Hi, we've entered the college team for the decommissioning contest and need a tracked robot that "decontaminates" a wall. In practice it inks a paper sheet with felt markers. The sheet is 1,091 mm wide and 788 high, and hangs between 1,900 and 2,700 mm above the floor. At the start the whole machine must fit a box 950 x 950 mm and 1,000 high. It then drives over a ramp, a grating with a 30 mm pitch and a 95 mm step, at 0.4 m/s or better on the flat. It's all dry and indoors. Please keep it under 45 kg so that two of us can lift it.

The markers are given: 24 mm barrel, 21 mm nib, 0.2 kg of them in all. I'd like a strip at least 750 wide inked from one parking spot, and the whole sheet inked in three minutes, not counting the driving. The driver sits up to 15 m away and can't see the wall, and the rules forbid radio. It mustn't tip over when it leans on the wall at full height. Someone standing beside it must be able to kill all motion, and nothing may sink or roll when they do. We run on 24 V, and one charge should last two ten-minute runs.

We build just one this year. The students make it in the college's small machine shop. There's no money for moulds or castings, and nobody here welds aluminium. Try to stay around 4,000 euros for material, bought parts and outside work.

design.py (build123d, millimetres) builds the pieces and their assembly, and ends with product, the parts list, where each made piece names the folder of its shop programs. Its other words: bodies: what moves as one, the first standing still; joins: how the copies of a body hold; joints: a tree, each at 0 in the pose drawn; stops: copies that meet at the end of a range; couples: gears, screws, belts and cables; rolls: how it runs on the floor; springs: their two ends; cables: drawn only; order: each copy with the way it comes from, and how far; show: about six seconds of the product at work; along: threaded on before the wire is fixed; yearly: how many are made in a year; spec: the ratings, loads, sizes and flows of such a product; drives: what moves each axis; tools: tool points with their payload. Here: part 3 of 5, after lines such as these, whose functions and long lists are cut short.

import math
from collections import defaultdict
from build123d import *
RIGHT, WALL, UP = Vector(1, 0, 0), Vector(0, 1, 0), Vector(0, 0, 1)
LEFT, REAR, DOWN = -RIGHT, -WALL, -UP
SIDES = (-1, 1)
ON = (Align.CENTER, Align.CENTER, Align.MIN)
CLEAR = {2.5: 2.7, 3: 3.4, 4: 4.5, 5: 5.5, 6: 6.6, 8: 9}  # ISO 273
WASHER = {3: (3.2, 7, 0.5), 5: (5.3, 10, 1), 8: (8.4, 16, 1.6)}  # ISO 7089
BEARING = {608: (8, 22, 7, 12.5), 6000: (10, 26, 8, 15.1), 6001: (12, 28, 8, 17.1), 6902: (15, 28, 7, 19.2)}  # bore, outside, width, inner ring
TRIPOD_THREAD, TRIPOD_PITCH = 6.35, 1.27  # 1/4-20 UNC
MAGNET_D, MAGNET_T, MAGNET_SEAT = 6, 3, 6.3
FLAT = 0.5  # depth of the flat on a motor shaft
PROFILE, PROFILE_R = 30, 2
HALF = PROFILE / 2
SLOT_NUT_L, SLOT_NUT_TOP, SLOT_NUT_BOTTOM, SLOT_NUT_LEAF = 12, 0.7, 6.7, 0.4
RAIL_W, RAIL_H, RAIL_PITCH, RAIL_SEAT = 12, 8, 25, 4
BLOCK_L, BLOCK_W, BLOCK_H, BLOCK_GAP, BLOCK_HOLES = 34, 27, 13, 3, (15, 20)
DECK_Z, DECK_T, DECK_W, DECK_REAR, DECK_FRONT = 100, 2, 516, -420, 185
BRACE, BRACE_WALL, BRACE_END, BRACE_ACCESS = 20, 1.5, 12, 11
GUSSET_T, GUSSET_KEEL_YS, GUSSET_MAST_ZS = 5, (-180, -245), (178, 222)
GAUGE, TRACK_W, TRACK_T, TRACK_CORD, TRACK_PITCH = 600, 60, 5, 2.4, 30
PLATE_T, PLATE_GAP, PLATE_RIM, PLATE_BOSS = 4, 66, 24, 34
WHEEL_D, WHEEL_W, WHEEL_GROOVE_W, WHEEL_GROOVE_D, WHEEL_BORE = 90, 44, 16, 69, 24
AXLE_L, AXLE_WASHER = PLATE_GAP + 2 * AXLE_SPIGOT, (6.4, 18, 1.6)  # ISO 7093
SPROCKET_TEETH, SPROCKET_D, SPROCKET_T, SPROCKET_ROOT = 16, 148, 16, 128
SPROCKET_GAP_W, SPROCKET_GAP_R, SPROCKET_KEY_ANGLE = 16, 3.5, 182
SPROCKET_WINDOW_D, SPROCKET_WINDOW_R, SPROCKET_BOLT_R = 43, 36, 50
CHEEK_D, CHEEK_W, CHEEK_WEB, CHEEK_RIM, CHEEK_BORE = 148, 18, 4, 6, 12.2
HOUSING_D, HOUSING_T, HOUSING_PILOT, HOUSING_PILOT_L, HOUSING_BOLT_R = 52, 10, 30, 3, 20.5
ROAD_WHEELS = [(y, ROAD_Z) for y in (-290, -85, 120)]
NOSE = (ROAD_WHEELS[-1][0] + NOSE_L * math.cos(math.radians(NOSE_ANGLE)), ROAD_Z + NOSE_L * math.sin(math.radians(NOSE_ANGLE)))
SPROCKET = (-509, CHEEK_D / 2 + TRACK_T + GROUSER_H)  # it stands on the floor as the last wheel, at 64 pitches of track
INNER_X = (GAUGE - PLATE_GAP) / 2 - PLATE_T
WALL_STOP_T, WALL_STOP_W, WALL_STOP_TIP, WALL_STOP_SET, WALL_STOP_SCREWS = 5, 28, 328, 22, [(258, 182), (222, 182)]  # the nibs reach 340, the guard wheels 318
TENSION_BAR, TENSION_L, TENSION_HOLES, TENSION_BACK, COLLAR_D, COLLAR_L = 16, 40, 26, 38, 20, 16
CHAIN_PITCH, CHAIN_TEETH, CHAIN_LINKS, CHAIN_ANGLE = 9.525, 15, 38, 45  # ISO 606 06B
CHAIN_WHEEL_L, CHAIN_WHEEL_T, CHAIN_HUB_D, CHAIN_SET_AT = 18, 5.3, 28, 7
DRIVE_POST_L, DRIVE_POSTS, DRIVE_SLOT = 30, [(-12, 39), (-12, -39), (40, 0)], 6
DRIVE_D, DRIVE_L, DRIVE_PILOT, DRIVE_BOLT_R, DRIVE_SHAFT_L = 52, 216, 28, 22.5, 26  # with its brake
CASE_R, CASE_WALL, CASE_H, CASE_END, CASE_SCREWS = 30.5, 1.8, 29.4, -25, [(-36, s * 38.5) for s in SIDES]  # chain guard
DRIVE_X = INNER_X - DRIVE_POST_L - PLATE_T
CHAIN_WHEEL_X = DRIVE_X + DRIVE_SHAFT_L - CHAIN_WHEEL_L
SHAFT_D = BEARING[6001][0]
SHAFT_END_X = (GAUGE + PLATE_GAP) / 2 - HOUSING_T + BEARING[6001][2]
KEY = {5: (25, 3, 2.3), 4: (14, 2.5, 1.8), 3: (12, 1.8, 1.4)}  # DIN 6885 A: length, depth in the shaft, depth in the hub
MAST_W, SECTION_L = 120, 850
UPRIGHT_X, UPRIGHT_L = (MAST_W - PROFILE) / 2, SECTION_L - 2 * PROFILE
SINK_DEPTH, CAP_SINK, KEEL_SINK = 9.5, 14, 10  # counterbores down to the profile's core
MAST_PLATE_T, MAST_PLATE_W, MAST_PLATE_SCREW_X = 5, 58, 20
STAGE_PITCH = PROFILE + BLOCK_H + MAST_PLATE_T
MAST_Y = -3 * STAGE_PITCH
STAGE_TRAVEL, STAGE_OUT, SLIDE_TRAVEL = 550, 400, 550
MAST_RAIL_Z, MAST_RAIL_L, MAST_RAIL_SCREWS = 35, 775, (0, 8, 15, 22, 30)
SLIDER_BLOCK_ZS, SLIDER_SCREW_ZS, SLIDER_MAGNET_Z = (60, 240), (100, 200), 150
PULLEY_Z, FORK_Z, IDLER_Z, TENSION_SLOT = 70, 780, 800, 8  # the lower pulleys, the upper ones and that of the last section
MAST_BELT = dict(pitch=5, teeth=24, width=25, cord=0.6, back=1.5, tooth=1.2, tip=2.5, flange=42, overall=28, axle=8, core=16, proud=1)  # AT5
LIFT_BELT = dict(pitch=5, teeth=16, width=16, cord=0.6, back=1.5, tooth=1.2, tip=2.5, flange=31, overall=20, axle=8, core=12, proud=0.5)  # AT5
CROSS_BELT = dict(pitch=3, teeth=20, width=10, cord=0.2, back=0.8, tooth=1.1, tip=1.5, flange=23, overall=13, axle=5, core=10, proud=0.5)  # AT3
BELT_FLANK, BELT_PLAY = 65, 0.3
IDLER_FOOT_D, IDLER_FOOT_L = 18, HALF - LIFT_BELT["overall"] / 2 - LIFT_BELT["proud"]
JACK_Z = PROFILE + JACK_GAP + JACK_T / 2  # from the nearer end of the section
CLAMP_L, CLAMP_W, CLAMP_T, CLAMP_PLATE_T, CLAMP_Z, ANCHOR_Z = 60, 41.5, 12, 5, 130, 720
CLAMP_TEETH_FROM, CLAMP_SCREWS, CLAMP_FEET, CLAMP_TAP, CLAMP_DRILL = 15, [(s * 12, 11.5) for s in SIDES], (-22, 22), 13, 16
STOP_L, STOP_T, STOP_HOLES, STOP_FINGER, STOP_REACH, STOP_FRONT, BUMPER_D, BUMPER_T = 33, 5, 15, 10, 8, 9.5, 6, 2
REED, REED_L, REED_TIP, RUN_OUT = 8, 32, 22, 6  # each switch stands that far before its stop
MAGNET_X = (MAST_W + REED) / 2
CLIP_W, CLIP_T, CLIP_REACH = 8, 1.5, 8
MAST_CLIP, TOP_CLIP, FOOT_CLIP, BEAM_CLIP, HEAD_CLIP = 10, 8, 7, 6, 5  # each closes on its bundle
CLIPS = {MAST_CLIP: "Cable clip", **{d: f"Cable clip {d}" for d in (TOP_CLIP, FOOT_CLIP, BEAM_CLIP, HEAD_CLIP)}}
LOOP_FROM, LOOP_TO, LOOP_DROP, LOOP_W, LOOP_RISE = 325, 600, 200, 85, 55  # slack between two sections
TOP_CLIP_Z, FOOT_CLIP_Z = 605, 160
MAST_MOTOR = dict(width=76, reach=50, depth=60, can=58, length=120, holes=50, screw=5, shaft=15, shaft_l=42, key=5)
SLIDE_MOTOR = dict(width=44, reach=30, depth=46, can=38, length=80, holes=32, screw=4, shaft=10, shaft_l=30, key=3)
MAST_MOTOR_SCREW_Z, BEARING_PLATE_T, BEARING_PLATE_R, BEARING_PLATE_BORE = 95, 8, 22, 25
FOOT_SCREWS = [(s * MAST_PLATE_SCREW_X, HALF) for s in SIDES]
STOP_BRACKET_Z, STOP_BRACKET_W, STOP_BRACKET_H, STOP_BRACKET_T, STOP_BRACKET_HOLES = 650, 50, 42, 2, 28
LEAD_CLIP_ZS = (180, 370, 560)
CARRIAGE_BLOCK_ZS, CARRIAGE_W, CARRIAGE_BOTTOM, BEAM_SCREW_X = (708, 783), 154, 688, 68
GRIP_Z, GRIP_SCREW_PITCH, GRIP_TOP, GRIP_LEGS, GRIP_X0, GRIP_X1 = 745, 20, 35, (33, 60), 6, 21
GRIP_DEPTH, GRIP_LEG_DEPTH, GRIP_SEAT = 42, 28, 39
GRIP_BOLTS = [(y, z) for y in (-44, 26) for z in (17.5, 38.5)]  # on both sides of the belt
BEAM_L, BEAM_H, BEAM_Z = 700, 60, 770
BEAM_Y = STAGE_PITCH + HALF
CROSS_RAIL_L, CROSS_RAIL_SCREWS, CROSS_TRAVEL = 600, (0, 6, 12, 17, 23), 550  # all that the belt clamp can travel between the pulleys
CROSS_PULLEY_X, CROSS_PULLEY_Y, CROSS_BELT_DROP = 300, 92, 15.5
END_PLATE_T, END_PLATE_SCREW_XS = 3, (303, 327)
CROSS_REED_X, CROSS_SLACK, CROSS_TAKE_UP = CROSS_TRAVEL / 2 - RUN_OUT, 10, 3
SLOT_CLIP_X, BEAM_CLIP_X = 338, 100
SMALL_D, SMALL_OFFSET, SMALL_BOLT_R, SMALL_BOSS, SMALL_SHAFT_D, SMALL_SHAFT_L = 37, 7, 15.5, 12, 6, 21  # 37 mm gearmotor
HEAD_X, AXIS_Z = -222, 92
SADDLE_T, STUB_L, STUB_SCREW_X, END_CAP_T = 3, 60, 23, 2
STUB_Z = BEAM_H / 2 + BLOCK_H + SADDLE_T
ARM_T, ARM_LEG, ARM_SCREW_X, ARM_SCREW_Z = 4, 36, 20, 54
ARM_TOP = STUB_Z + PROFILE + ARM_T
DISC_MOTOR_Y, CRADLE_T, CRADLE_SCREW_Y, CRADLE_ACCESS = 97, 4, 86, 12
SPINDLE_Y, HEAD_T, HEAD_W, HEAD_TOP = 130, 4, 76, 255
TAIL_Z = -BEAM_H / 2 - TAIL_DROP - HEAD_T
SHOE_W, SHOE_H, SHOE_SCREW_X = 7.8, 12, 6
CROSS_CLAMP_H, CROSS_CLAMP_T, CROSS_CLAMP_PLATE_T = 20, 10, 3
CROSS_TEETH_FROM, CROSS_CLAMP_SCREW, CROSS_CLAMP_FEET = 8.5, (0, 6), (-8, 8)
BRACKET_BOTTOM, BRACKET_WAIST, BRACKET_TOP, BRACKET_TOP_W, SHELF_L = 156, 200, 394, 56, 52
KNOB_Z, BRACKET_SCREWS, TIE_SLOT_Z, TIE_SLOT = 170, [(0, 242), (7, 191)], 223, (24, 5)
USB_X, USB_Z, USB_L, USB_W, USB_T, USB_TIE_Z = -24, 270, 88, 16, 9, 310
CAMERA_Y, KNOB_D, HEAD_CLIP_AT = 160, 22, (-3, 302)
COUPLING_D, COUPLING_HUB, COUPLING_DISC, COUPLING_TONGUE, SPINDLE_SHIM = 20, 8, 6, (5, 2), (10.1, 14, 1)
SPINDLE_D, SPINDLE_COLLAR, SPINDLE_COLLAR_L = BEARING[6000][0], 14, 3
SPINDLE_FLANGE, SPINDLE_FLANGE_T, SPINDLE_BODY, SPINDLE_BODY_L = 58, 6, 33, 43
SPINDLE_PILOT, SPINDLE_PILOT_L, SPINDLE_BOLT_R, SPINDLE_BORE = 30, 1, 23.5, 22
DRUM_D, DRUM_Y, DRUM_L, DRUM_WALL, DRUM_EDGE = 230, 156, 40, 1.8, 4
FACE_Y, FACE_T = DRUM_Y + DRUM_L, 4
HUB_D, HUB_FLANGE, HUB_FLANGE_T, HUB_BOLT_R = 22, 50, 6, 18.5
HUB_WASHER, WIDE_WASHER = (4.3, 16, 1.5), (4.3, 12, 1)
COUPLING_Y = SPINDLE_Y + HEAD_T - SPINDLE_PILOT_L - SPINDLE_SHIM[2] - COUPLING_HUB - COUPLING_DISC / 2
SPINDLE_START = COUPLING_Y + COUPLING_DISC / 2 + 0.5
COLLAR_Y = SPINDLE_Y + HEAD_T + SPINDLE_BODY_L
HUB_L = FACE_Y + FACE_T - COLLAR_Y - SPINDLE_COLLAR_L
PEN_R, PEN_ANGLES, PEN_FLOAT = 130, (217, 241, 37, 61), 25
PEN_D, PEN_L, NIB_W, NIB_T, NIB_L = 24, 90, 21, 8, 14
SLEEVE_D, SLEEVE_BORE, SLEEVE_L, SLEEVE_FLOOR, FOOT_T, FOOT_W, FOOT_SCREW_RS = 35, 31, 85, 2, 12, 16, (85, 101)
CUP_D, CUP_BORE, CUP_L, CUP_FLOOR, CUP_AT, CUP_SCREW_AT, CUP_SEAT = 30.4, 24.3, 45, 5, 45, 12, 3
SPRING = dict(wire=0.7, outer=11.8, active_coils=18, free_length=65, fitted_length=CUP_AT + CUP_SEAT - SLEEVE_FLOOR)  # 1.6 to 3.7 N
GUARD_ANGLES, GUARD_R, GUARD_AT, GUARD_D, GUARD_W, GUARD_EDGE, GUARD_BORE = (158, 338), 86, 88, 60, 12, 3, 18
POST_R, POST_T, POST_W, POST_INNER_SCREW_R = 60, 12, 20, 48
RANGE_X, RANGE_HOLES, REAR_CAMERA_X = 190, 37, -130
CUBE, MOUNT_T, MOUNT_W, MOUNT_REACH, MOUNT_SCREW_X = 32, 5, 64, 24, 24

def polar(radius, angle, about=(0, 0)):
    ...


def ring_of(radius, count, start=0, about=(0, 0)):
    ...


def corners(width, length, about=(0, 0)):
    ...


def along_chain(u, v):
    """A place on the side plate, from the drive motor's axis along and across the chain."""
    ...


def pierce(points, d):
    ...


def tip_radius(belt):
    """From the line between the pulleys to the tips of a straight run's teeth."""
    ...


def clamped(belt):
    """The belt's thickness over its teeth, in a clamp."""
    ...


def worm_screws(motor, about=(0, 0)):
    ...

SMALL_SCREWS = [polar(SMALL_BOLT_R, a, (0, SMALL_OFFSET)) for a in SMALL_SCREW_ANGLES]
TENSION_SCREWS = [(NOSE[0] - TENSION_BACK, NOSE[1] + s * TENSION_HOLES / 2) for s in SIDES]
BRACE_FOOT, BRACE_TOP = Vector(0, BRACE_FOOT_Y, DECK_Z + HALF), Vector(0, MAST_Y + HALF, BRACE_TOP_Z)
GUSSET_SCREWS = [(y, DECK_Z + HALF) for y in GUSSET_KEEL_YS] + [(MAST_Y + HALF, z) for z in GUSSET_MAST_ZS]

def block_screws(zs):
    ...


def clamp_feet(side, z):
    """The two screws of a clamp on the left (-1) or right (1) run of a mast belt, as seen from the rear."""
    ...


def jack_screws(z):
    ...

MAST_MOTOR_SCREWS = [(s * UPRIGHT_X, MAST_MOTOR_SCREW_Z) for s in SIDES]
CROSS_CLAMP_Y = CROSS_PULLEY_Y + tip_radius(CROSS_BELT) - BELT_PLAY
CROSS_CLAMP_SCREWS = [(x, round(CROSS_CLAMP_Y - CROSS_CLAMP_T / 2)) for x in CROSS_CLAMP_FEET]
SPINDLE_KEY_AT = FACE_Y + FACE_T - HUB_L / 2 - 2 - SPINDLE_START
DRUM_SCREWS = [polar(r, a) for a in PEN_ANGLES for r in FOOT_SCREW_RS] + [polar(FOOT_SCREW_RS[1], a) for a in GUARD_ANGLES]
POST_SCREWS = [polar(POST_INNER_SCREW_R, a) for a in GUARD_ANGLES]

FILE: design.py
def make_camera_mount():
    """Lies on a cross member's face at y = 0; the camera stands on its shelf."""
    with BuildPart() as mount:
        Box(MOUNT_W, MOUNT_T, PROFILE - 4, align=(Align.CENTER, Align.MIN, Align.CENTER))
        with BuildSketch(Plane.XY.offset(HALF - 2)) as shelf:
            Rectangle(CUBE + 2, MOUNT_REACH + CUBE / 2, align=(Align.CENTER, Align.MIN))
            fillet(shelf.vertices().group_by(Axis.Y)[-1], 5)
            pierce([(0, MOUNT_REACH)], 7)  # 1/4-20 screw
        extrude(amount=-MOUNT_T)
        with Locations(*[Plane((s * MOUNT_SCREW_X, 0, 0), z_dir=WALL) for s in SIDES]):
            Hole(CLEAR[5] / 2)
    return mount.part


def make_drive_camera():
    with BuildPart() as camera:
        Box(CUBE, CUBE - 8, CUBE, align=ON)
        fillet(camera.edges().filter_by(Axis.Y), 3)
        with Locations(Plane((0, 0, CUBE / 2), z_dir=WALL)):
            Cylinder(7, 26, align=ON)  # lens
        Cylinder(TRIPOD_THREAD / 2, 8, align=ON, mode=Mode.SUBTRACT)
    return camera.part


def make_range_sensor():
    with BuildPart() as sensor:
        with BuildSketch():
            SlotCenterToCenter(RANGE_HOLES, 10)
            pierce(ring_of(RANGE_HOLES / 2, 2), 3.2)
        extrude(amount=2)
        Box(29.5, 13, 11.5, align=ON)
        with GridLocations(20, 0, 2, 1):
            Cylinder(4, 13.5, align=ON)  # lenses
    return sensor.part


# ================================================================ where each copy stands, what it moves with, and when it goes in
PLACES, BODIES = defaultdict(list), defaultdict(list, chassis=[])
GROUPS, JOINS, JOINTS, COUPLES, STOPS, DRIVES, SPRINGS = [], [], [], [], [], [], []


class Bench:
    """A sub-assembly. Points are given from its origin; a piece's z lies along axis and its x along across."""

    def __init__(self, name, body, origin=(0, 0, 0)):
        self.name, self.body, self.origin, self.steps = name, body, Vector(origin), []

    def aside(self, name, body=None):
        return Bench(f"{self.name} {name}", body or self.body, self.origin)

    def place(self, piece, point, axis=UP, across=None, body=None):
        if across is None:
            across = WALL if abs(axis.X) > 0.5 else RIGHT
        PLACES[piece].append(Location(Plane(self.origin + Vector(point), x_dir=across, z_dir=axis)))
        copy = f"{piece}-{len(PLACES[piece])}"
        BODIES[body or self.body].append(copy)
        return copy

    def step(self, copies, way=UP, travel=60):
        self.steps.append({"put": copies, "from": list(way), "travel": travel} if self.steps else {"put": copies})
        return copies

    def put(self, piece, point, axis=UP, across=None, way=None, travel=60, body=None):
        return self.step([self.place(piece, point, axis, across, body)], axis if way is None else way, travel)[0]

    def many(self, piece, points, axis=UP, across=None, way=None, travel=20, body=None):
        return self.step([self.place(piece, p, axis, across, body) for p in points], axis if way is None else way, travel)

    def screw(self, piece, points, axis=UP, body=None):
        return self.many(piece, points, axis, travel=int(piece.rpartition("x")[2]) + 20, body=body)

    def slot_nuts(self, way, travel):
        """The step at which slot nuts are slid in; bolt() fills it."""
        return self.step([], way, travel), way

    def bolt(self, piece, points, axis, grip, nuts):
        """Screws through grip into slot nuts under points on a profile's face."""
        step, along = nuts
        step += [self.place("Slot nut " + piece.split()[-1].partition("x")[0], p, axis, along) for p in points]
        return self.screw(piece, [Vector(p) + axis * grip for p in points], axis)

    def lay(self, piece, point, axis, across):
        """A belt, chain or track is laid round its wheels."""
        self.steps.append({"put": [self.place(piece, point, axis, across)], "in_place": "wound"})
        return self.steps[-1]["put"][0]

    def take(self, other, way, travel):
        GROUPS.append({"group": other.name, "steps": [s for s in other.steps if s["put"]]})
        self.step(["@" + other.name], way, travel)

    def bearing(self, number, point, axis, inner_body, outer_body):
        rings = [self.place(f"Bearing {number} {ring} ring", point, axis, body=body) for ring, body in (("inner", inner_body), ("outer", outer_body))]
        return self.step(rings, axis, 60)

    def motor(self, case, shaft, point, axis, across, turns, clock=None):
        return self.step([self.place(case, point, axis, across), self.place(shaft, point, axis, across if clock is None else clock, turns)], -axis, 60)

    def hinge(self, body, point, axis, on=None, **more):
        JOINTS.append({"name": body, "type": "hinge", "on": on or self.body, "moves": body, "at": list(self.origin + Vector(point)), "axis": list(axis), **more})
        return body

    def slide(self, name, on, moves, point, axis, travel, **more):
        JOINTS.append({"name": name, "type": "slide", "on": on, "moves": moves, "at": list(self.origin + Vector(point)), "axis": list(axis), "range": list(travel), **more})


def join(how, one, *others):
    JOINS.extend([other, one, how] for other in others)


def belted(follows, drive, wheel, driver, belt):
    COUPLES.append({"follows": follows, "drive": drive, "between": [wheel, driver], "belt": belt})


def fit_crawler(base, s):
    side, out = "left" if s < 0 else "right", RIGHT * s
    crawler, middle, outer_x = f"{side} crawler", GAUGE / 2, GAUGE / 2 + PLATE_GAP / 2 + PLATE_T
    seat_l = BEARING[6001][2]

    def at(x, spot):
        return Vector(s * x, *spot)

    def toward(angle):
        return Vector(0, *polar(1, angle))

    def fit_housing(bench, x, facing, name):
        unit = bench.aside(f"{side} {name} housing")
        housing = unit.put("Sprocket housing", at(x, SPROCKET), facing)
        inner, outer = unit.bearing(6001, at(x, SPROCKET) + facing * (HOUSING_T - seat_l), facing, crawler, "chassis")
        join("press", housing, outer)
        bench.take(unit, facing, 30)
        bench.screw("Button screw M4x12", [at(x, p) - facing * PLATE_T for p in ring_of(HOUSING_BOLT_R, 3, about=SPROCKET)], -facing)
        return inner

    def fit_chain_wheel(bench, spot, clock, body):
        bench.put("Key 4x14", at(CHAIN_WHEEL_X + CHAIN_WHEEL_L / 2, spot) + clock * (SHAFT_D / 2 - KEY[4][1]), clock, out, travel=10, body=body)
        wheel = bench.put("Chain wheel", at(CHAIN_WHEEL_X, spot), out, clock, way=-out if spot == SPROCKET else out, travel=30, body=body)
        bench.screw("Set screw M3x5", [at(CHAIN_WHEEL_X + CHAIN_SET_AT, spot) + clock * (SHAFT_D / 2 - KEY[4][1] + 4 + 5)], clock, body)
        return wheel

    def fasten_axle(x, way, spot):
        if spot == NOSE:
            base.put("Tension collar", at(x, spot), way, travel=20)
            base.screw("Cap screw M6x30", [at(x, spot) + way * COLLAR_L], way)
        else:
            base.many("Axle washer", [at(x, spot)], way)
            base.screw("Button screw M6x16", [at(x, spot) + way * AXLE_WASHER[2]], way)

    posts = [along_chain(*p) for p in DRIVE_POSTS]
    base.many("Motor post", [at(INNER_X, p) for p in posts], -out)
    base.screw("Button screw M5x12", [at(INNER_X + PLATE_T, p) for p in posts], out)

    # sprocket
    base.hinge(crawler, at(middle, SPROCKET), LEFT)
    clock = toward(SPROCKET_KEY_ANGLE)
    first_ring = fit_housing(base, middle - PLATE_GAP / 2, out, "inner")
    unit = base.aside(f"{side} sprocket", crawler)
    shaft = unit.put("Sprocket shaft", at(CHAIN_WHEEL_X, SPROCKET), out, clock)
    unit.put("Sprocket cheek", at(middle - SPROCKET_T / 2, SPROCKET), -out, clock, way=out, travel=80)
    unit.put("Key 4x14", at(middle, SPROCKET) + clock * (SHAFT_D / 2 - KEY[4][1]), clock, out, travel=10)
    sprocket = unit.put("Sprocket", at(middle - SPROCKET_T / 2, SPROCKET), out, clock)
    unit.put("Sprocket cheek", at(middle + SPROCKET_T / 2, SPROCKET), out, clock, travel=80)
    bolts, hub = ring_of(SPROCKET_BOLT_R, 4, SPROCKET_KEY_ANGLE + 45, SPROCKET), SPROCKET_T / 2 + CHEEK_WEB
    unit.screw("Button screw M5x35", [at(middle + hub, p) for p in bolts], out)
    unit.many("Lock nut M5", [at(middle - hub, p) for p in bolts], -out)
    unit.put("Axle spacer", at(middle + hub, SPROCKET), out, travel=80)
    base.take(unit, out, 80)
    join("press", shaft, first_ring)

    # road wheels and nose idler
    wheels = []
    for name, spot in zip(("rear wheel", "middle wheel", "front wheel", "nose idler"), (*ROAD_WHEELS, NOSE)):
        turns = base.hinge(f"{side} {name}", at(middle, spot), LEFT)
        unit = base.aside(turns)
        wheel = unit.put("Wheel", at(middle, spot), out, body=turns)
        rings = [unit.bearing(6001, at(middle - WHEEL_W / 2 + seat_l, spot), -out, "chassis", turns)]
        axle = unit.put("Axle", at(middle, spot), out, UP, travel=80)
        rings.append(unit.bearing(6001, at(middle + WHEEL_W / 2 - seat_l, spot), out, "chassis", turns))
        for way, (inner, outer) in zip((-out, out), rings):
            join("press", axle, inner)
            join("press", wheel, outer)
            unit.put("Axle spacer", at(middle, spot) + way * WHEEL_W / 2, way, travel=30)
        base.take(unit, out, 80)
        fasten_axle(INNER_X, -out, spot)
        wheels.append((turns, wheel))
    track = base.lay("Track", (s * middle, 0, 0), RIGHT, WALL)
    for turns, wheel in wheels:
        belted(turns, crawler, wheel, sprocket, track)

    # outer plate and track tensioners
    unit = base.aside(f"{side} outer plate")
    unit.put("Outer side plate", (s * (outer_x - PLATE_T / 2) - PLATE_T / 2, 0, 0), RIGHT)
    fit_housing(unit, middle + PLATE_GAP / 2, -out, "outer")
    base.take(unit, out, 40)
    base.many("Hub washer", [at(SHAFT_END_X, SPROCKET)], out, body=crawler)
    base.screw("Button screw M4x10", [at(SHAFT_END_X + HUB_WASHER[2], SPROCKET)], out, crawler)
    for spot in (*ROAD_WHEELS, NOSE):
        fasten_axle(outer_x, out, spot)
    for x, way in ((INNER_X, -out), (outer_x, out)):
        jack = at(x, NOSE) + way * TENSION_BAR / 2
        unit = base.aside(f"{side} tensioner {x:.0f}")
        unit.put("Tension block", jack + REAR * TENSION_BACK)
        unit.many("Nut M5", [jack + REAR * (TENSION_BACK + TENSION_BAR / 2)], REAR)
        unit.screw("Hex screw M5x50", [jack + REAR * (COLLAR_D / 2 + 50)], REAR)
        base.take(unit, way, 30)
        base.screw("Cap screw M4x20", [at(x, p) + way * TENSION_BAR for p in TENSION_SCREWS], way)

    # wall stop
    base.put("Wall stop", (s * (INNER_X - WALL_STOP_T / 2) - WALL_STOP_T / 2, 0, 0), RIGHT, way=-out, travel=20)
    base.many("Wide washer", [at(INNER_X - WALL_STOP_T, p) for p in WALL_STOP_SCREWS], -out)
    base.screw("Button screw M4x10", [at(INNER_X - WALL_STOP_T - WIDE_WASHER[2], p) for p in WALL_STOP_SCREWS], -out)

    # motor and chain
    spot, run = along_chain(0, 0), toward(CHAIN_ANGLE)
    driven = fit_chain_wheel(base, SPROCKET, clock, crawler)
    base.put("Nip guard", at(INNER_X, spot), -out, run, travel=40)
    turns = base.hinge(f"{side} motor", at(DRIVE_X, spot), LEFT)
    unit = base.aside(f"{side} drive")
    unit.put("Drive motor plate", at(DRIVE_X, spot), out, run)
    motor = unit.motor("Drive motor", "Drive motor shaft", at(DRIVE_X, spot), out, run, turns, -clock)
    unit.screw("Button screw M5x12", [at(DRIVE_X + PLATE_T, along_chain(*p)) for p in ring_of(DRIVE_BOLT_R, 4, 45)], out)
    driver = fit_chain_wheel(unit, spot, -clock, turns)
    base.take(unit, -out, 24)  # out of the nip guard, and still clear of the other motor's end
    for p in posts:
        base.many("Washer M5", [at(DRIVE_X, p)], -out)
        base.screw("Hex screw M5x12", [at(DRIVE_X - WASHER[5][2], p)], -out)
    chain = base.lay("Chain", at(CHAIN_WHEEL_X + CHAIN_WHEEL_L - CHAIN_WHEEL_T / 2, SPROCKET), RIGHT, run)
    belted(turns, crawler, driver, driven, chain)
    base.put("Chain guard", at(INNER_X, spot), -out, run, way=-run, travel=120)
    base.screw("Button screw M4x35", [at(INNER_X - CASE_H, along_chain(*p)) for p in CASE_SCREWS], -out)
    # its brake holds 0.2 N m at the motor, which is 14 at the sprocket
    DRIVES.append({"joint": crawler, "by": motor, "rated": 10, "peak": 15, "speed": 340, "brake": True})


GUIDES = {-1: ("Guide liner", "Guide block"), 1: ("Floating liner", "Floating block")}


def fit_blocks(bench, plate, zs):
    """A plate on its four guide blocks, behind the bench's origin. The left two guide it sideways; the right two float."""
    bench.put(plate, (0, -MAST_PLATE_T, 0), WALL, LEFT)
    liners = {}
    for z in zs:
        for s in SIDES:
            point = (s * UPRIGHT_X, PROFILE - STAGE_PITCH, z)
            liners[s, z] = bench.step([bench.place(piece, point, WALL, UP) for piece in GUIDES[s]], REAR, 20)[0]
    bench.screw("Sunk screw M3x10", [(x, 0, z) for x, z in block_screws(zs)], WALL)
    return liners


def fit_idler(unit, frame, piece, name, z):
    turns = frame.hinge(f"{frame.name} {name}", (0, HALF, z), WALL)
    return turns, unit.step([unit.place(piece, (0, HALF, z), WALL, body=turns), unit.place(piece + " core", (0, HALF, z), WALL)], WALL, 40)[0]


def fit_clamp(unit, side, z, body):
    """A clamp on the right run (1) lifts the frame ahead; one on the left run (-1) is anchored to the frame behind."""
    out, back = RIGHT * side, REAR * side
    foot = Vector(side * tip_radius(MAST_BELT) - BELT_PLAY, HALF, z) - back * (HALF + BLOCK_H)
    clamp = unit.put("Belt clamp", foot, out, UP, body=body)
    unit.steps[-1] = {"put": [clamp], "path": [list(-out * 4), list(-back * 50)]}
    unit.put("Clamp plate", foot + out * clamped(MAST_BELT), out, UP, travel=20, body=body)
    unit.screw("Button screw M5x16", [foot + UP * u + back * v + out * (clamped(MAST_BELT) + CLAMP_PLATE_T) for u, v in CLAMP_SCREWS], out, body)
    return clamp


def fit_carriage_clamp(unit):
    foot = Vector(0, STAGE_PITCH - MAST_PLATE_T, GRIP_Z)
    bolts = [foot + UP * u + REAR * v for u, v in GRIP_BOLTS]
    clamp = unit.put("Carriage clamp", foot, REAR, body="carriage")
    unit.put("Carriage jaw", foot, REAR, way=RIGHT, travel=20, body="carriage")
    unit.many("Washer M3", [p + RIGHT * GRIP_X1 for p in bolts], RIGHT, body="carriage")
    unit.screw("Cap screw M3x20", [p + RIGHT * (GRIP_X1 + WASHER[3][2]) for p in bolts], RIGHT, "carriage")
    unit.many("Lock nut M3", [p + RIGHT * GRIP_X0 for p in bolts], LEFT, travel=6, body="carriage")
    return clamp


def fit_belt(frame, k):
    """The belt is laid round its loose wheels and takes its clamps on the bench; the axles go through the wheels afterwards."""
    unit, size = frame.aside("belt"), "Mast" if k < 3 else "Lift"
    upper = fit_idler(unit, frame, size + " idler", "upper idler", FORK_Z if k < 3 else IDLER_Z)
    if k in (0, 3):
        turns = frame.hinge(f"{frame.name} pulley", (0, HALF, PULLEY_Z), WALL)
        frame.lower = turns, unit.put(size + " pulley", (0, HALF, PULLEY_Z), WALL, UP, body=turns)
    else:
        frame.lower = fit_idler(unit, frame, "Mast idler", "lower idler", PULLEY_Z)
    width = (MAST_BELT if k < 3 else LIFT_BELT)["width"]
    frame.belt = unit.lay(size + " belt", (-BELT_PLAY, HALF + width / 2, PULLEY_Z), REAR, RIGHT)
    belted(upper[0], frame.lower[0], upper[1], frame.lower[1], frame.belt)
    frame.clamp = fit_clamp(unit, 1, CLAMP_Z + STAGE_OUT, f"stage {k + 1}") if k < 3 else fit_carriage_clamp(unit)
    if k in (1, 2):
        frame.anchor = fit_clamp(unit, -1, ANCHOR_Z - STAGE_OUT, section_body(k - 1))
    frame.take(unit, REAR, 60)


def fit_worm_drive(frame, unit, case, motor, face_y, inward, pointing):
    """Screws the motor to the plate in unit, and pushes its shaft through the pulley."""
    centre, turns, key = Vector(0, HALF, PULLEY_Z), frame.lower[0], motor["key"]
    key_floor = motor["shaft"] / 2 - KEY[key][1]
    frame.drive = unit.motor(case, case + " shaft", centre - inward * (HALF + MAST_PLATE_T), inward, pointing, turns, UP)
    unit.screw(f"Sunk screw M{motor['screw']}x12", [(x, face_y, z) for x, z in worm_screws(motor, (0, PULLEY_Z))], inward)
    unit.put(f"Key {key}x{KEY[key][0]}", centre + UP * key_floor, UP, WALL, travel=10, body=turns)
    frame.take(unit, -inward, 50)
    frame.screw("Set screw M3x4", [centre + UP * (key_floor + key + 4)], UP, turns)

def fit_mast_drive(frame, cap_nuts):
    unit = frame.aside("drive")
    unit.put("Mast motor plate", (0, -MAST_PLATE_T, 0), WALL, LEFT)
    fit_worm_drive(frame, unit, "Mast motor", MAST_MOTOR, 0, WALL, UP)
    for spots, nuts in ((FOOT_SCREWS, cap_nuts), (MAST_MOTOR_SCREWS, frame.nuts)):
        frame.bolt("Button screw M5x12", [(x, 0, z) for x, z in spots], REAR, MAST_PLATE_T, nuts)
    unit = frame.aside("outer bearing")
    plate = unit.put("Bearing plate", (0, PROFILE + BEARING_PLATE_T, 0), REAR)
    inner, outer = unit.bearing(6902, (0, PROFILE + BEARING[6902][2], PULLEY_Z), REAR, frame.lower[0], frame.body)
    join("press", plate, outer)
    join("press", frame.drive[1], inner)
    frame.take(unit, WALL, 20)
    frame.bolt("Button screw M5x16", [(x, PROFILE, z) for x, z in FOOT_SCREWS], WALL, BEARING_PLATE_T, cap_nuts)


def fit_slide_drive(frame, cap_nuts):
    unit = frame.aside("drive")
    unit.put("Worm motor plate", (0, PROFILE + MAST_PLATE_T, 0), REAR)
    unit.put("Jack block", (0, HALF, JACK_Z), RIGHT, way=REAR)
    unit.screw("Sunk screw M5x16", [(x, PROFILE + MAST_PLATE_T, z) for x, z in jack_screws(JACK_Z)], WALL)
    fit_worm_drive(frame, unit, "Slide motor", SLIDE_MOTOR, PROFILE, REAR, LEFT)
    frame.screw("Cap screw M8x35", [(0, HALF, SINK_DEPTH)], DOWN)
    frame.bolt("Button screw M5x12", [(x, PROFILE, z) for x, z in FOOT_SCREWS], WALL, MAST_PLATE_T, cap_nuts)


def fit_fork(frame, front_plate, cap_nuts):
    """Closes the fork round the upper idler, tightens the belt by the jack screw, and locks the fork."""
    jack_z = SECTION_L - JACK_Z
    unit = frame.aside("fork")
    unit.put(front_plate, (0, PROFILE, 0), WALL, LEFT)
    unit.put("Jack block", (0, HALF, jack_z), RIGHT, way=REAR)
    unit.screw("Sunk screw M5x16", [(x, PROFILE + MAST_PLATE_T, z) for x, z in jack_screws(jack_z)], WALL)
    frame.take(unit, WALL, 40)
    frame.put("Fork back plate", (0, 0, 0), REAR)
    frame.screw("Sunk screw M5x16", [(x, -MAST_PLATE_T, z) for x, z in jack_screws(jack_z)], REAR)
    frame.screw("Button screw M8x40", [(0, -MAST_PLATE_T, FORK_Z)], REAR)
    frame.screw("Cap screw M8x35", [(0, HALF, SECTION_L - SINK_DEPTH)], UP)
    for y, way in ((PROFILE, WALL), (0, REAR)):
        frame.bolt("Button screw M5x12", [(0, y, SECTION_L - HALF)], way, MAST_PLATE_T, cap_nuts)


def section_body(k):
    return f"stage {k}" if k else "chassis"


SLIDE_REED_ZS = (BEAM_Z - SLIDE_TRAVEL + RUN_OUT, BEAM_Z - RUN_OUT)
MAST_REED_ZS = (SLIDER_MAGNET_Z + RUN_OUT, SLIDER_MAGNET_Z + STAGE_TRAVEL - RUN_OUT)


def build_section(k):
    """One frame of the mast with its rails, belt and slider; 0 is the fixed one."""
    frame = Bench(f"section {k}", section_body(k), (0, MAST_Y + k * STAGE_PITCH, DECK_Z + k * STAGE_OUT))
    frame.put("Mast cap", (-MAST_W / 2, HALF, HALF), RIGHT, REAR)
    frame.many("Upright", [(s * UPRIGHT_X, HALF, PROFILE) for s in SIDES])
    frame.screw("Cap screw M8x40", [(s * UPRIGHT_X, HALF, SINK_DEPTH) for s in SIDES], DOWN)
    frame.nuts = frame.slot_nuts(UP, SECTION_L)
    frame.put("Mast cap", (-MAST_W / 2, HALF, SECTION_L - HALF), RIGHT, WALL, way=UP)
    frame.screw("Cap screw M8x40", [(s * UPRIGHT_X, HALF, SECTION_L - SINK_DEPTH) for s in SIDES], UP)
    cap_nuts = frame.slot_nuts(RIGHT, MAST_W + PROFILE)
    # the right rail is set parallel to the left one with a dial gauge, within 0.2; the floating blocks take what is left
    frame.many("Mast rail", [(s * UPRIGHT_X, PROFILE, MAST_RAIL_Z) for s in SIDES], WALL, UP)
    frame.bolt("Cap screw M3x12", [(s * UPRIGHT_X, PROFILE, MAST_RAIL_Z + (n + 0.5) * RAIL_PITCH) for s in SIDES for n in MAST_RAIL_SCREWS], WALL, RAIL_SEAT, frame.nuts)

    if k < 3:
        fit_belt(frame, k)
        fit_fork(frame, "Anchor plate" if k < 2 else "Fork plate", cap_nuts)
    else:
        frame.put("Pulley plate", (0, PROFILE, 0), WALL, LEFT)
        frame.bolt("Button screw M5x12", [(s * MAST_PLATE_SCREW_X, PROFILE, SECTION_L - HALF) for s in SIDES], WALL, MAST_PLATE_T, cap_nuts)
        frame.screw("Button screw M8x40", [(0, PROFILE + MAST_PLATE_T, IDLER_Z)], WALL)
        frame.put("Lift idler spacer", (0, PROFILE, IDLER_Z), REAR)
        fit_belt(frame, k)
        frame.many("Nut M8", [(0, IDLER_FOOT_L, IDLER_Z)], REAR)

    if k:
        slider = frame.aside("slider")
        frame.liners = fit_blocks(slider, "Slider plate", SLIDER_BLOCK_ZS)
        if k == 1:
            join("glue", "Slider plate-1", slider.put("Magnet", (MAGNET_X, -MAST_PLATE_T, SLIDER_MAGNET_Z), WALL, way=REAR, travel=10))
        frame.take(slider, REAR, 30)
        frame.bolt("Button screw M5x12", [(s * UPRIGHT_X, 0, z) for s in SIDES for z in SLIDER_SCREW_ZS], REAR, MAST_PLATE_T, frame.nuts)
    if k == 0:
        fit_mast_drive(frame, cap_nuts)
    elif k == 3:
        fit_slide_drive(frame, cap_nuts)
    else:
        frame.screw("Button screw M8x35", [(0, PROFILE, PULLEY_Z)], WALL)

    clips = [(MAST_CLIP, LOOP_TO, DOWN)] if k < 3 else [(TOP_CLIP, TOP_CLIP_Z, DOWN), (FOOT_CLIP, FOOT_CLIP_Z, UP)]
    for d, z, along in [(MAST_CLIP, LOOP_FROM, DOWN), *clips]:
        frame.many(CLIPS[d], [(-MAST_W / 2, HALF, z)], LEFT, along)
        frame.bolt("Button screw M3x10", [(-MAST_W / 2, HALF, z)], LEFT, 2 * CLIP_T, frame.nuts)
    if k in (0, 3):
        side, heights = (LEFT, SLIDE_REED_ZS) if k else (RIGHT, MAST_REED_ZS)
        reeds = [side * MAST_W / 2 + Vector(0, HALF, z) for z in heights]
        frame.many("Reed switch", [p + WALL * 2.5 for p in reeds], side, WALL)
        frame.bolt("Cap screw M3x16", reeds, side, REED, frame.nuts)
    return frame


def fit_stop(bench, frame, s, facing, z):
    """A stop on the frame's side s, whose bumper ends at z."""
    point = Vector(s * MAST_W / 2, HALF, z) - facing * (STOP_FINGER / 2 + BUMPER_T)
    unit = frame.aside(f"stop at {z:.0f}")
    stop = unit.put("Mast stop", point, RIGHT * s, DOWN * s)
    bumper = unit.put("Bumper", Vector(s * (MAST_W / 2 - 4.6), PROFILE + STOP_FRONT - BUMPER_D / 2 - 0.2, z) - facing * BUMPER_T, -facing, way=facing, travel=10)
    join("glue", stop, bumper)
    bench.take(unit, RIGHT * s, 20)
    bench.bolt("Button screw M5x12", [point, point + facing * STOP_HOLES], RIGHT * s, STOP_T, frame.nuts)
    return bumper


def on(base, other):
    """Goes on working at a sub-assembly that already stands in the robot."""
    bench = other.aside("in place")
    bench.steps = base.steps
    return bench


def build_disc(head):
    """The face with its hub, pen sleeves, guard wheels and drum."""
    disc, front = head.aside("disc", "disc"), FACE_Y + FACE_T

    def at(spot, y):
        return Vector(spot[0], y, AXIS_Z - spot[1])

    def fit_inserts(unit, piece, spots):
        join("press", piece, *unit.many("Insert M4", [at(p, front) for p in spots], REAR))  # knurled, and pressed in hot

    disc.put("Disc face", at((0, 0), FACE_Y), WALL)
    disc.put("Disc hub", at((0, 0), front - HUB_L), WALL, UP, way=REAR)
    disc.screw("Button screw M4x10", [at(p, front) for p in ring_of(HUB_BOLT_R, 4, 45)], WALL)
    for n, angle in enumerate(GUARD_ANGLES, 1):
        radial, centre = RIGHT.rotate(Axis.Y, angle), at((0, 0), front + GUARD_AT)
        turns = disc.hinge(f"guard wheel {n}", centre + radial * GUARD_R, radial)
        unit = disc.aside(f"guard {n}")
        fit_inserts(unit, unit.put("Guard post", at((0, 0), front), WALL, radial), [polar(r, angle) for r in (POST_INNER_SCREW_R, FOOT_SCREW_RS[1])])
        roller = unit.aside("wheel")
        wheel = roller.put("Guard wheel", centre + radial * GUARD_R, radial, body=turns)
        join("press", wheel, roller.bearing(608, centre + radial * (GUARD_R - BEARING[608][2]), radial, "disc", turns)[1])
        unit.take(roller, radial, 20)
        unit.screw("Button screw M8x40", [centre + radial * GUARD_R], radial)
        unit.many("Washer M8", [centre + radial * POST_R], -radial)
        unit.many("Lock nut M8", [centre + radial * (POST_R - WASHER[8][2])], -radial)
        disc.take(unit, WALL, 20)
    disc.screw("Button screw M4x10", [at(p, FACE_Y) for p in POST_SCREWS], REAR)
    for n, angle in enumerate(PEN_ANGLES, 1):
        radial, spot, floats = RIGHT.rotate(Axis.Y, angle), polar(PEN_R, angle), f"pen {n}"
        unit = disc.aside(floats)
        sleeve = unit.put("Pen sleeve", at(spot, front), WALL, radial)
        fit_inserts(unit, sleeve, [polar(r, angle) for r in FOOT_SCREW_RS])
        seat = at(spot, front + SLEEVE_FLOOR)
        spring = unit.put("Pen spring", seat, WALL, travel=100, body=floats)
        cup = unit.put("Pen cup", at(spot, front + CUP_AT), WALL, radial, body=floats)
        unit.put("Pen", at(spot, front + CUP_AT + CUP_FLOOR), WALL, radial, body=floats)
        screw = unit.put("Cap screw M3x8", at(spot, front + CUP_AT + CUP_SCREW_AT) + radial * (PEN_D / 2 + 8), radial, WALL, travel=15, body=floats)
        disc.take(unit, WALL, 20)
        disc.slide(floats, "disc", floats, at(spot, front + CUP_AT), WALL, (-PEN_FLOAT, 0))
        STOPS.extend([{"joint": floats, "at": 0, "between": [screw, sleeve]}, {"joint": floats, "at": -PEN_FLOAT, "between": [cup, sleeve]}])
        SPRINGS.append({"copy": spring, "from": ["disc", list(head.origin + seat)], "to": [floats, list(head.origin + seat + WALL * SPRING["fitted_length"])]})
    disc.put("Drum", at((0, 0), DRUM_Y), WALL, way=REAR)
    disc.screw("Cap screw M4x50", [at(p, DRUM_Y) for p in DRUM_SCREWS], REAR)
    return disc


def build_head(beam):
    head = Bench("head", "head", beam.origin + RIGHT * HEAD_X)
    saddle_z, plate_front = STUB_Z - SADDLE_T, SPINDLE_Y + HEAD_T

    def axis(y):
        return Vector(0, y, AXIS_Z)

    # carriage
    head.step([head.place(piece, (0, BEAM_Y, BEAM_H / 2)) for piece in ("Ball block ends", "Ball block")])
    head.put("Saddle", (0, BEAM_Y, saddle_z))
    head.screw("Sunk screw M3x6", [(x, y, STUB_Z) for x, y in corners(*BLOCK_HOLES, (0, BEAM_Y))])
    stub = head.put("Stub", (-STUB_L / 2, BEAM_Y, STUB_Z + HALF), RIGHT, way=UP)
    nuts = head.slot_nuts(RIGHT, STUB_L + SLOT_NUT_L)
    head.bolt("Button screw M5x10", [(s * STUB_SCREW_X, BEAM_Y, STUB_Z) for s in SIDES], DOWN, SADDLE_T, nuts)
    join("press", stub, *[head.put("End cap", (s * STUB_L / 2, BEAM_Y, STUB_Z + HALF), RIGHT * s, travel=15) for s in SIDES])
    head.put("Head arm", (0, 0, 0))
    head.bolt("Button screw M5x12", [(s * ARM_SCREW_X, BEAM_Y, STUB_Z + PROFILE) for s in SIDES], UP, ARM_T, nuts)
    head.put("Motor cradle", (0, 0, 0))
    seats = [Vector(s * ARM_SCREW_X, CRADLE_SCREW_Y, ARM_TOP + CRADLE_T) for s in SIDES]
    head.many("Wide washer", seats)
    head.screw("Button screw M4x10", [p + UP * WIDE_WASHER[2] for p in seats])
    head.hinge("disc", axis(COLLAR_Y), WALL)
    motor = head.motor("Disc motor", "Disc motor shaft", axis(DISC_MOTOR_Y), WALL, LEFT, "disc", UP)
    head.screw("Button screw M3x10", [axis(DISC_MOTOR_Y + CRADLE_T) + Vector(x, 0, z) for x, z in SMALL_SCREWS], WALL)
    DRIVES.append({"joint": "disc", "by": motor, "rated": 1.5, "peak": 2.5, "speed": 360, "brake": False})

    # spindle in its housing, on the spindle plate
    unit = head.aside("spindle")
    housing = unit.put("Spindle housing", axis(plate_front), WALL, UP)
    seat_l = BEARING[6000][2]
    rings = [unit.bearing(6000, axis(y), way, "disc", "head") for y, way in ((COLLAR_Y - seat_l, WALL), (plate_front - SPINDLE_PILOT_L + seat_l, REAR))]
    spindle = unit.put("Spindle", axis(SPINDLE_START), WALL, UP, travel=80, body="disc")
    for inner, outer in rings:
        join("press", spindle, inner)
        join("press", housing, outer)
    unit.put("Spindle shim", axis(plate_front - SPINDLE_PILOT_L), REAR, travel=20, body="disc")
    hubs = [unit.place(piece, axis(COUPLING_Y) + way * COUPLING_DISC / 2, way, UP, "disc") for piece, way in (("Coupling spindle hub", WALL), ("Coupling motor hub", REAR))]
    unit.step([*hubs, unit.place("Coupling", axis(COUPLING_Y), WALL, UP, "disc")], REAR)
    set_screw = (COUPLING_DISC + COUPLING_HUB) / 2
    unit.screw("Set screw M4x5", [axis(COUPLING_Y + set_screw) + UP * (SPINDLE_D / 2 - FLAT + 5)], UP, "disc")
    plate = unit.put("Spindle plate", (0, 0, 0), way=REAR)
    unit.screw("Button screw M4x10", [axis(plate_front + SPINDLE_FLANGE_T) + Vector(x, 0, z) for x, z in ring_of(SPINDLE_BOLT_R, 3, 90)], WALL)
    head.shoe = unit.put("Guide shoe", (0, BEAM_Y, TAIL_Z + HEAD_T), travel=20)
    unit.screw("Cap screw M3x12", [(s * SHOE_SCREW_X, BEAM_Y, TAIL_Z) for s in SIDES], DOWN)
    join("glue", plate, unit.put("Magnet", (0, BEAM_Y + HALF + REED / 2, TAIL_Z + HEAD_T - MAGNET_T), travel=10))
    head.take(unit, WALL, 100)
    head.screw("Button screw M5x16", [(s * ARM_SCREW_X, plate_front, ARM_SCREW_Z) for s in SIDES], WALL)
    head.many("Lock nut M5", [(s * ARM_SCREW_X, SPINDLE_Y - ARM_T, ARM_SCREW_Z) for s in SIDES], REAR)
    head.screw("Set screw M4x5", [axis(COUPLING_Y - set_screw) + UP * (SMALL_SHAFT_D / 2 - FLAT + 5)], UP, "disc")

    # disc
    head.put("Key 3x12", axis(SPINDLE_START + SPINDLE_KEY_AT) + UP * (SPINDLE_D / 2 - KEY[3][1]), UP, WALL, travel=10, body="disc")
    head.take(build_disc(head), WALL, 80)
    head.many("Hub washer", [axis(FACE_Y + FACE_T)], WALL, body="disc")
    head.screw("Button screw M4x10", [axis(FACE_Y + FACE_T + 1.5)], WALL, "disc")

    # camera
    unit = head.aside("camera")
    bracket = unit.put("Camera bracket", (0, 0, 0))
    unit.put("Head camera", (0, CAMERA_Y, BRACKET_TOP))
    unit.many("Camera screw", [(0, CAMERA_Y, BRACKET_TOP - HEAD_T)], DOWN)
    usb_y = SPINDLE_Y - HEAD_T - USB_T / 2
    coupling = unit.put("USB coupling", (USB_X, usb_y, USB_Z), way=REAR)
    unit.steps.append({"put": [unit.place("Cable tie", (USB_X, usb_y, USB_TIE_Z))], "in_place": "tied"})
    JOINS.extend(["Cable tie-1", piece, "tie"] for piece in (coupling, bracket))
    clip = Vector(HEAD_CLIP_AT[0], SPINDLE_Y - HEAD_T, HEAD_CLIP_AT[1])
    unit.put(CLIPS[HEAD_CLIP], clip, REAR)
    unit.screw("Button screw M3x8", [clip + REAR * 2 * CLIP_T], REAR)
    head.take(unit, REAR, 20)
    head.screw("Button screw M4x8", [(x, SPINDLE_Y - HEAD_T, z) for x, z in BRACKET_SCREWS], REAR)
    head.many("Thumb screw", [(0, SPINDLE_Y - HEAD_T, KNOB_Z)], REAR)
    return head


def build_beam(frame):
    """The cross slide with the head, on the carriage of the vertical slide."""
    beam = Bench("beam", "carriage", frame.origin + UP * BEAM_Z)
    top, bottom = BEAM_H / 2, -BEAM_H / 2
    belt_z = bottom - CROSS_BELT_DROP
    profile = beam.put("Beam", (-BEAM_L / 2, BEAM_Y, 0), RIGHT)
    nuts = beam.slot_nuts(RIGHT, BEAM_L)
    beam.put("Cross rail", (-CROSS_RAIL_L / 2, BEAM_Y, top))
    beam.bolt("Cap screw M3x12", [((n + 0.5) * RAIL_PITCH - CROSS_RAIL_L / 2, BEAM_Y, top) for n in CROSS_RAIL_SCREWS], UP, RAIL_SEAT, nuts)
    reeds = [Vector(s * CROSS_REED_X, BEAM_Y + HALF, -HALF) for s in SIDES]
    beam.many("Reed switch", [p + UP * 3 for p in reeds], WALL, DOWN)
    beam.bolt("Cap screw M3x16", reeds, WALL, REED, nuts)

    slider = Bench("carriage", "carriage", frame.origin + WALL * STAGE_PITCH)
    beam.liners = fit_blocks(slider, "Carriage plate", CARRIAGE_BLOCK_ZS)
    join("glue", "Carriage plate-1", slider.put("Magnet", (-MAGNET_X, -MAST_PLATE_T, BEAM_Z), WALL, way=REAR, travel=10))
    beam.take(slider, REAR, 30)
    beam.bolt("Button screw M5x12", [(x, STAGE_PITCH, z) for x, z in corners(2 * BEAM_SCREW_X, PROFILE)], REAR, MAST_PLATE_T, nuts)

    head = build_head(beam)
    beam.take(head, LEFT, BEAM_L / 2)
    travel = (-CROSS_TRAVEL / 2 - HEAD_X, CROSS_TRAVEL / 2 - HEAD_X)
    beam.slide("cross slide", "carriage", "head", (HEAD_X, BEAM_Y, top + RAIL_H / 2), RIGHT, travel)

    # idler end
    end_nuts = beam.slot_nuts(LEFT, 80), nuts
    spot = Vector(-CROSS_PULLEY_X, CROSS_PULLEY_Y, 0)
    idles = beam.hinge("cross idler", spot + UP * belt_z, UP)
    unit = beam.aside("idler end")
    plates = [unit.put("Cross idler plate", (0, 0, bottom), DOWN, LEFT)]
    unit.put("Cross idler spacer", spot + UP * (bottom - END_PLATE_T), DOWN)
    idler = unit.step([unit.place("Cross idler", spot + UP * belt_z, body=idles), unit.place("Cross idler core", spot + UP * belt_z)], DOWN, 20)[0]
    unit.screw("Button screw M5x30", [spot + UP * (belt_z - CROSS_BELT["overall"] / 2 - CROSS_BELT["proud"])], DOWN)
    unit.many("Washer M5", [spot + UP * bottom])
    unit.many("Nut M5", [spot + UP * (bottom + WASHER[5][2])])
    beam.take(unit, DOWN, 30)

    # motor end
    spot = Vector(CROSS_PULLEY_X, CROSS_PULLEY_Y, 0)
    turns = beam.hinge("cross pulley", spot + UP * belt_z, UP)
    unit = beam.aside("motor end")
    plates.append(unit.put("Cross motor plate", (0, 0, bottom - END_PLATE_T)))
    motor = unit.motor("Cross motor", "Cross motor shaft", spot + UP * bottom, DOWN, LEFT, turns)
    unit.screw("Button screw M3x8", [spot + Vector(x, y, bottom - END_PLATE_T) for x, y in SMALL_SCREWS], DOWN)
    pulley = unit.put("Cross pulley", spot + UP * belt_z, DOWN, LEFT, body=turns)
    unit.screw("Set screw M3x5", [spot + UP * belt_z + LEFT * (SMALL_SHAFT_D / 2 - FLAT + 5)], LEFT, turns)
    beam.take(unit, DOWN, 80)
    for s, step in zip(SIDES, end_nuts):
        beam.bolt("Button screw M5x10", [(s * x, BEAM_Y, bottom) for x in END_PLATE_SCREW_XS], DOWN, END_PLATE_T, step)

    belt = beam.lay("Cross belt", (-CROSS_PULLEY_X, CROSS_PULLEY_Y - BELT_PLAY, belt_z - CROSS_BELT["width"] / 2), UP, REAR)
    tail = on(beam, head)
    heel = Vector(0, CROSS_CLAMP_Y, TAIL_Z - CROSS_CLAMP_H)
    clamp = tail.put("Cross clamp", heel, WALL, LEFT, way=DOWN, travel=30)
    tail.screw("Cap screw M3x25", [(*p, heel.Z) for p in CROSS_CLAMP_SCREWS], DOWN)
    tail.put("Cross clamp plate", heel + WALL * clamped(CROSS_BELT), WALL, LEFT, travel=20)
    tail.screw("Button screw M4x12", [heel + UP * CROSS_CLAMP_SCREW[1] + WALL * (clamped(CROSS_BELT) + CROSS_CLAMP_PLATE_T)], WALL)
    clips = [(s * BEAM_CLIP_X, STAGE_PITCH, HALF) for s in SIDES]
    beam.many(CLIPS[BEAM_CLIP], clips, REAR)
    beam.bolt("Button screw M3x10", clips, REAR, 2 * CLIP_T, nuts)
    join("snap", profile, *beam.many("Slot clip", [(s * SLOT_CLIP_X, STAGE_PITCH, HALF) for s in SIDES], REAR))
    belted(turns, "cross slide", pulley, clamp, belt)
    belted(idles, turns, idler, pulley, belt)
    STOPS.extend({"joint": "cross slide", "at": end, "between": [head.shoe, plate]} for end, plate in zip(travel, plates))
    DRIVES.append({"joint": "cross slide", "by": motor, "rated": 42, "peak": 90, "speed": 150, "brake": False})
    return beam


def fit_mast(base, keel_nuts):
    frames = [build_section(k) for k in range(4)]
    base.take(frames[0], WALL, 100)
    for s in SIDES:
        out, face = RIGHT * s, RIGHT * s * MAST_W / 2
        base.put("Gusset", (s * (MAST_W + GUSSET_T) / 2 - GUSSET_T / 2, 0, 0), RIGHT, way=out, travel=20)
        for spots, nuts in ((GUSSET_SCREWS[:2], keel_nuts), (GUSSET_SCREWS[2:], frames[0].nuts)):
            base.bolt("Button screw M5x10", [face + Vector(0, *p) for p in spots], out, GUSSET_T, nuts)
        base.put("Brace", BRACE_FOOT + face + out * BRACE / 2, (BRACE_TOP - BRACE_FOOT).normalized(), out, way=out, travel=20)
        for point, nuts in ((BRACE_FOOT, keel_nuts), (BRACE_TOP, frames[0].nuts)):
            base.bolt("Button screw M5x10", [face + point], out, BRACE_WALL, nuts)

    def slide_on(rider, frame, name, travel, block_zs, lift):
        """Lowers the rider's blocks onto the frame's rails, and sets the two stops."""
        standing = on(base, frame)
        base.take(rider, UP, SECTION_L)
        for s, facing, z, end in zip((1, -1), (UP, DOWN), block_zs, travel):
            bumper = fit_stop(standing, frame, s, facing, z + lift + end - facing.Z * BLOCK_L / 2)
            STOPS.append({"joint": name, "at": end, "between": [rider.liners[s, z], bumper]})
        frame.slide(name, frame.body, rider.body, (-UPRIGHT_X, PROFILE + RAIL_H / 2, block_zs[0] + lift), UP, travel)

    # each idle belt is anchored to the frame behind and lifts the frame ahead, so all three stages move alike
    for k, name in enumerate(("mast", "second stage", "third stage"), 1):
        behind, frame = frames[k - 1], frames[k]
        slide_on(frame, behind, name, (-STAGE_OUT, STAGE_TRAVEL - STAGE_OUT), SLIDER_BLOCK_ZS, STAGE_OUT)
        on(base, frame).screw("Sunk screw M5x16", [(x, 0, z) for x, z in clamp_feet(1, CLAMP_Z)], WALL)
        if k == 1:
            belted(behind.lower[0], name, behind.lower[1], behind.clamp, behind.belt)
        else:
            belted(name, behind.lower[0], behind.clamp, behind.lower[1], behind.belt)
        if k < 3:
            on(base, behind).screw("Sunk screw M5x16", [(x, PROFILE, z) for x, z in clamp_feet(-1, ANCHOR_Z)], REAR)
            belted(frame.lower[0], name, frame.lower[1], frame.anchor, frame.belt)
    # the mast asks 350 N for weight and 200 N for friction (0.2 of the load on the liners); twelve teeth of its belt bear 1,060 N
    # 14.3 N m at the pulley; its brake is the worm, which locks itself
    DRIVES.append({"joint": "mast", "by": frames[0].drive, "rated": 750, "peak": 900, "speed": 40, "brake": True})

    last = frames[3]
    beam = build_beam(last)
    slide_on(beam, last, "vertical slide", (-SLIDE_TRAVEL, 0), CARRIAGE_BLOCK_ZS, 0)
    seats = [Vector(0, STAGE_PITCH - MAST_PLATE_T - GRIP_SEAT, GRIP_Z - BEAM_Z + s * GRIP_SCREW_PITCH / 2) for s in SIDES]
    carriage = on(base, beam)
    carriage.many("Wide washer", seats, REAR)
    carriage.screw("Button screw M4x45", [p + REAR * WIDE_WASHER[2] for p in seats], REAR)
    belted(last.lower[0], "vertical slide", last.lower[1], last.clamp, last.belt)
    # the slide asks 50 N for weight and up to 60 N for friction; its brake is the worm too
    DRIVES.append({"joint": "vertical slide", "by": last.drive, "rated": 155, "peak": 220, "speed": 100, "brake": True})
    standing = on(base, frames[0])
    fit_stop_button(standing, frames[0].nuts)
    join("snap", "Upright-2", *standing.many("Slot clip", [(MAST_W / 2, HALF, z) for z in LEAD_CLIP_ZS[1:]], RIGHT, UP))


def fit_stop_button(frame, nuts):
    """On the back of the fixed frame, at hand height and clear of tracks and stages."""
    unit, point = frame.aside("stop button"), Vector(0, -STOP_BRACKET_H, STOP_BRACKET_Z)
    unit.put("Stop bracket", (0, 0, STOP_BRACKET_Z), REAR)
    pair = unit.step([unit.place("Stop button body", point, REAR), unit.place("Stop button", point, REAR, body="stop button")], REAR)
    unit.put("Stop button nut", point + WALL * STOP_BRACKET_T, WALL)
    unit.slide("stop button", "chassis", "stop button", point, REAR, (-4, 0), holds_by=pair)
    frame.take(unit, REAR, 30)
    frame.bolt("Button screw M5x10", [(x, 0, z) for x, z in corners(2 * UPRIGHT_X, STOP_BRACKET_HOLES, (0, STOP_BRACKET_Z))], REAR, STOP_BRACKET_T, nuts)
    join("snap", "Upright-1", *frame.many("Slot clip", [(-UPRIGHT_X, 0, z) for z in LEAD_CLIP_ZS], REAR, UP))
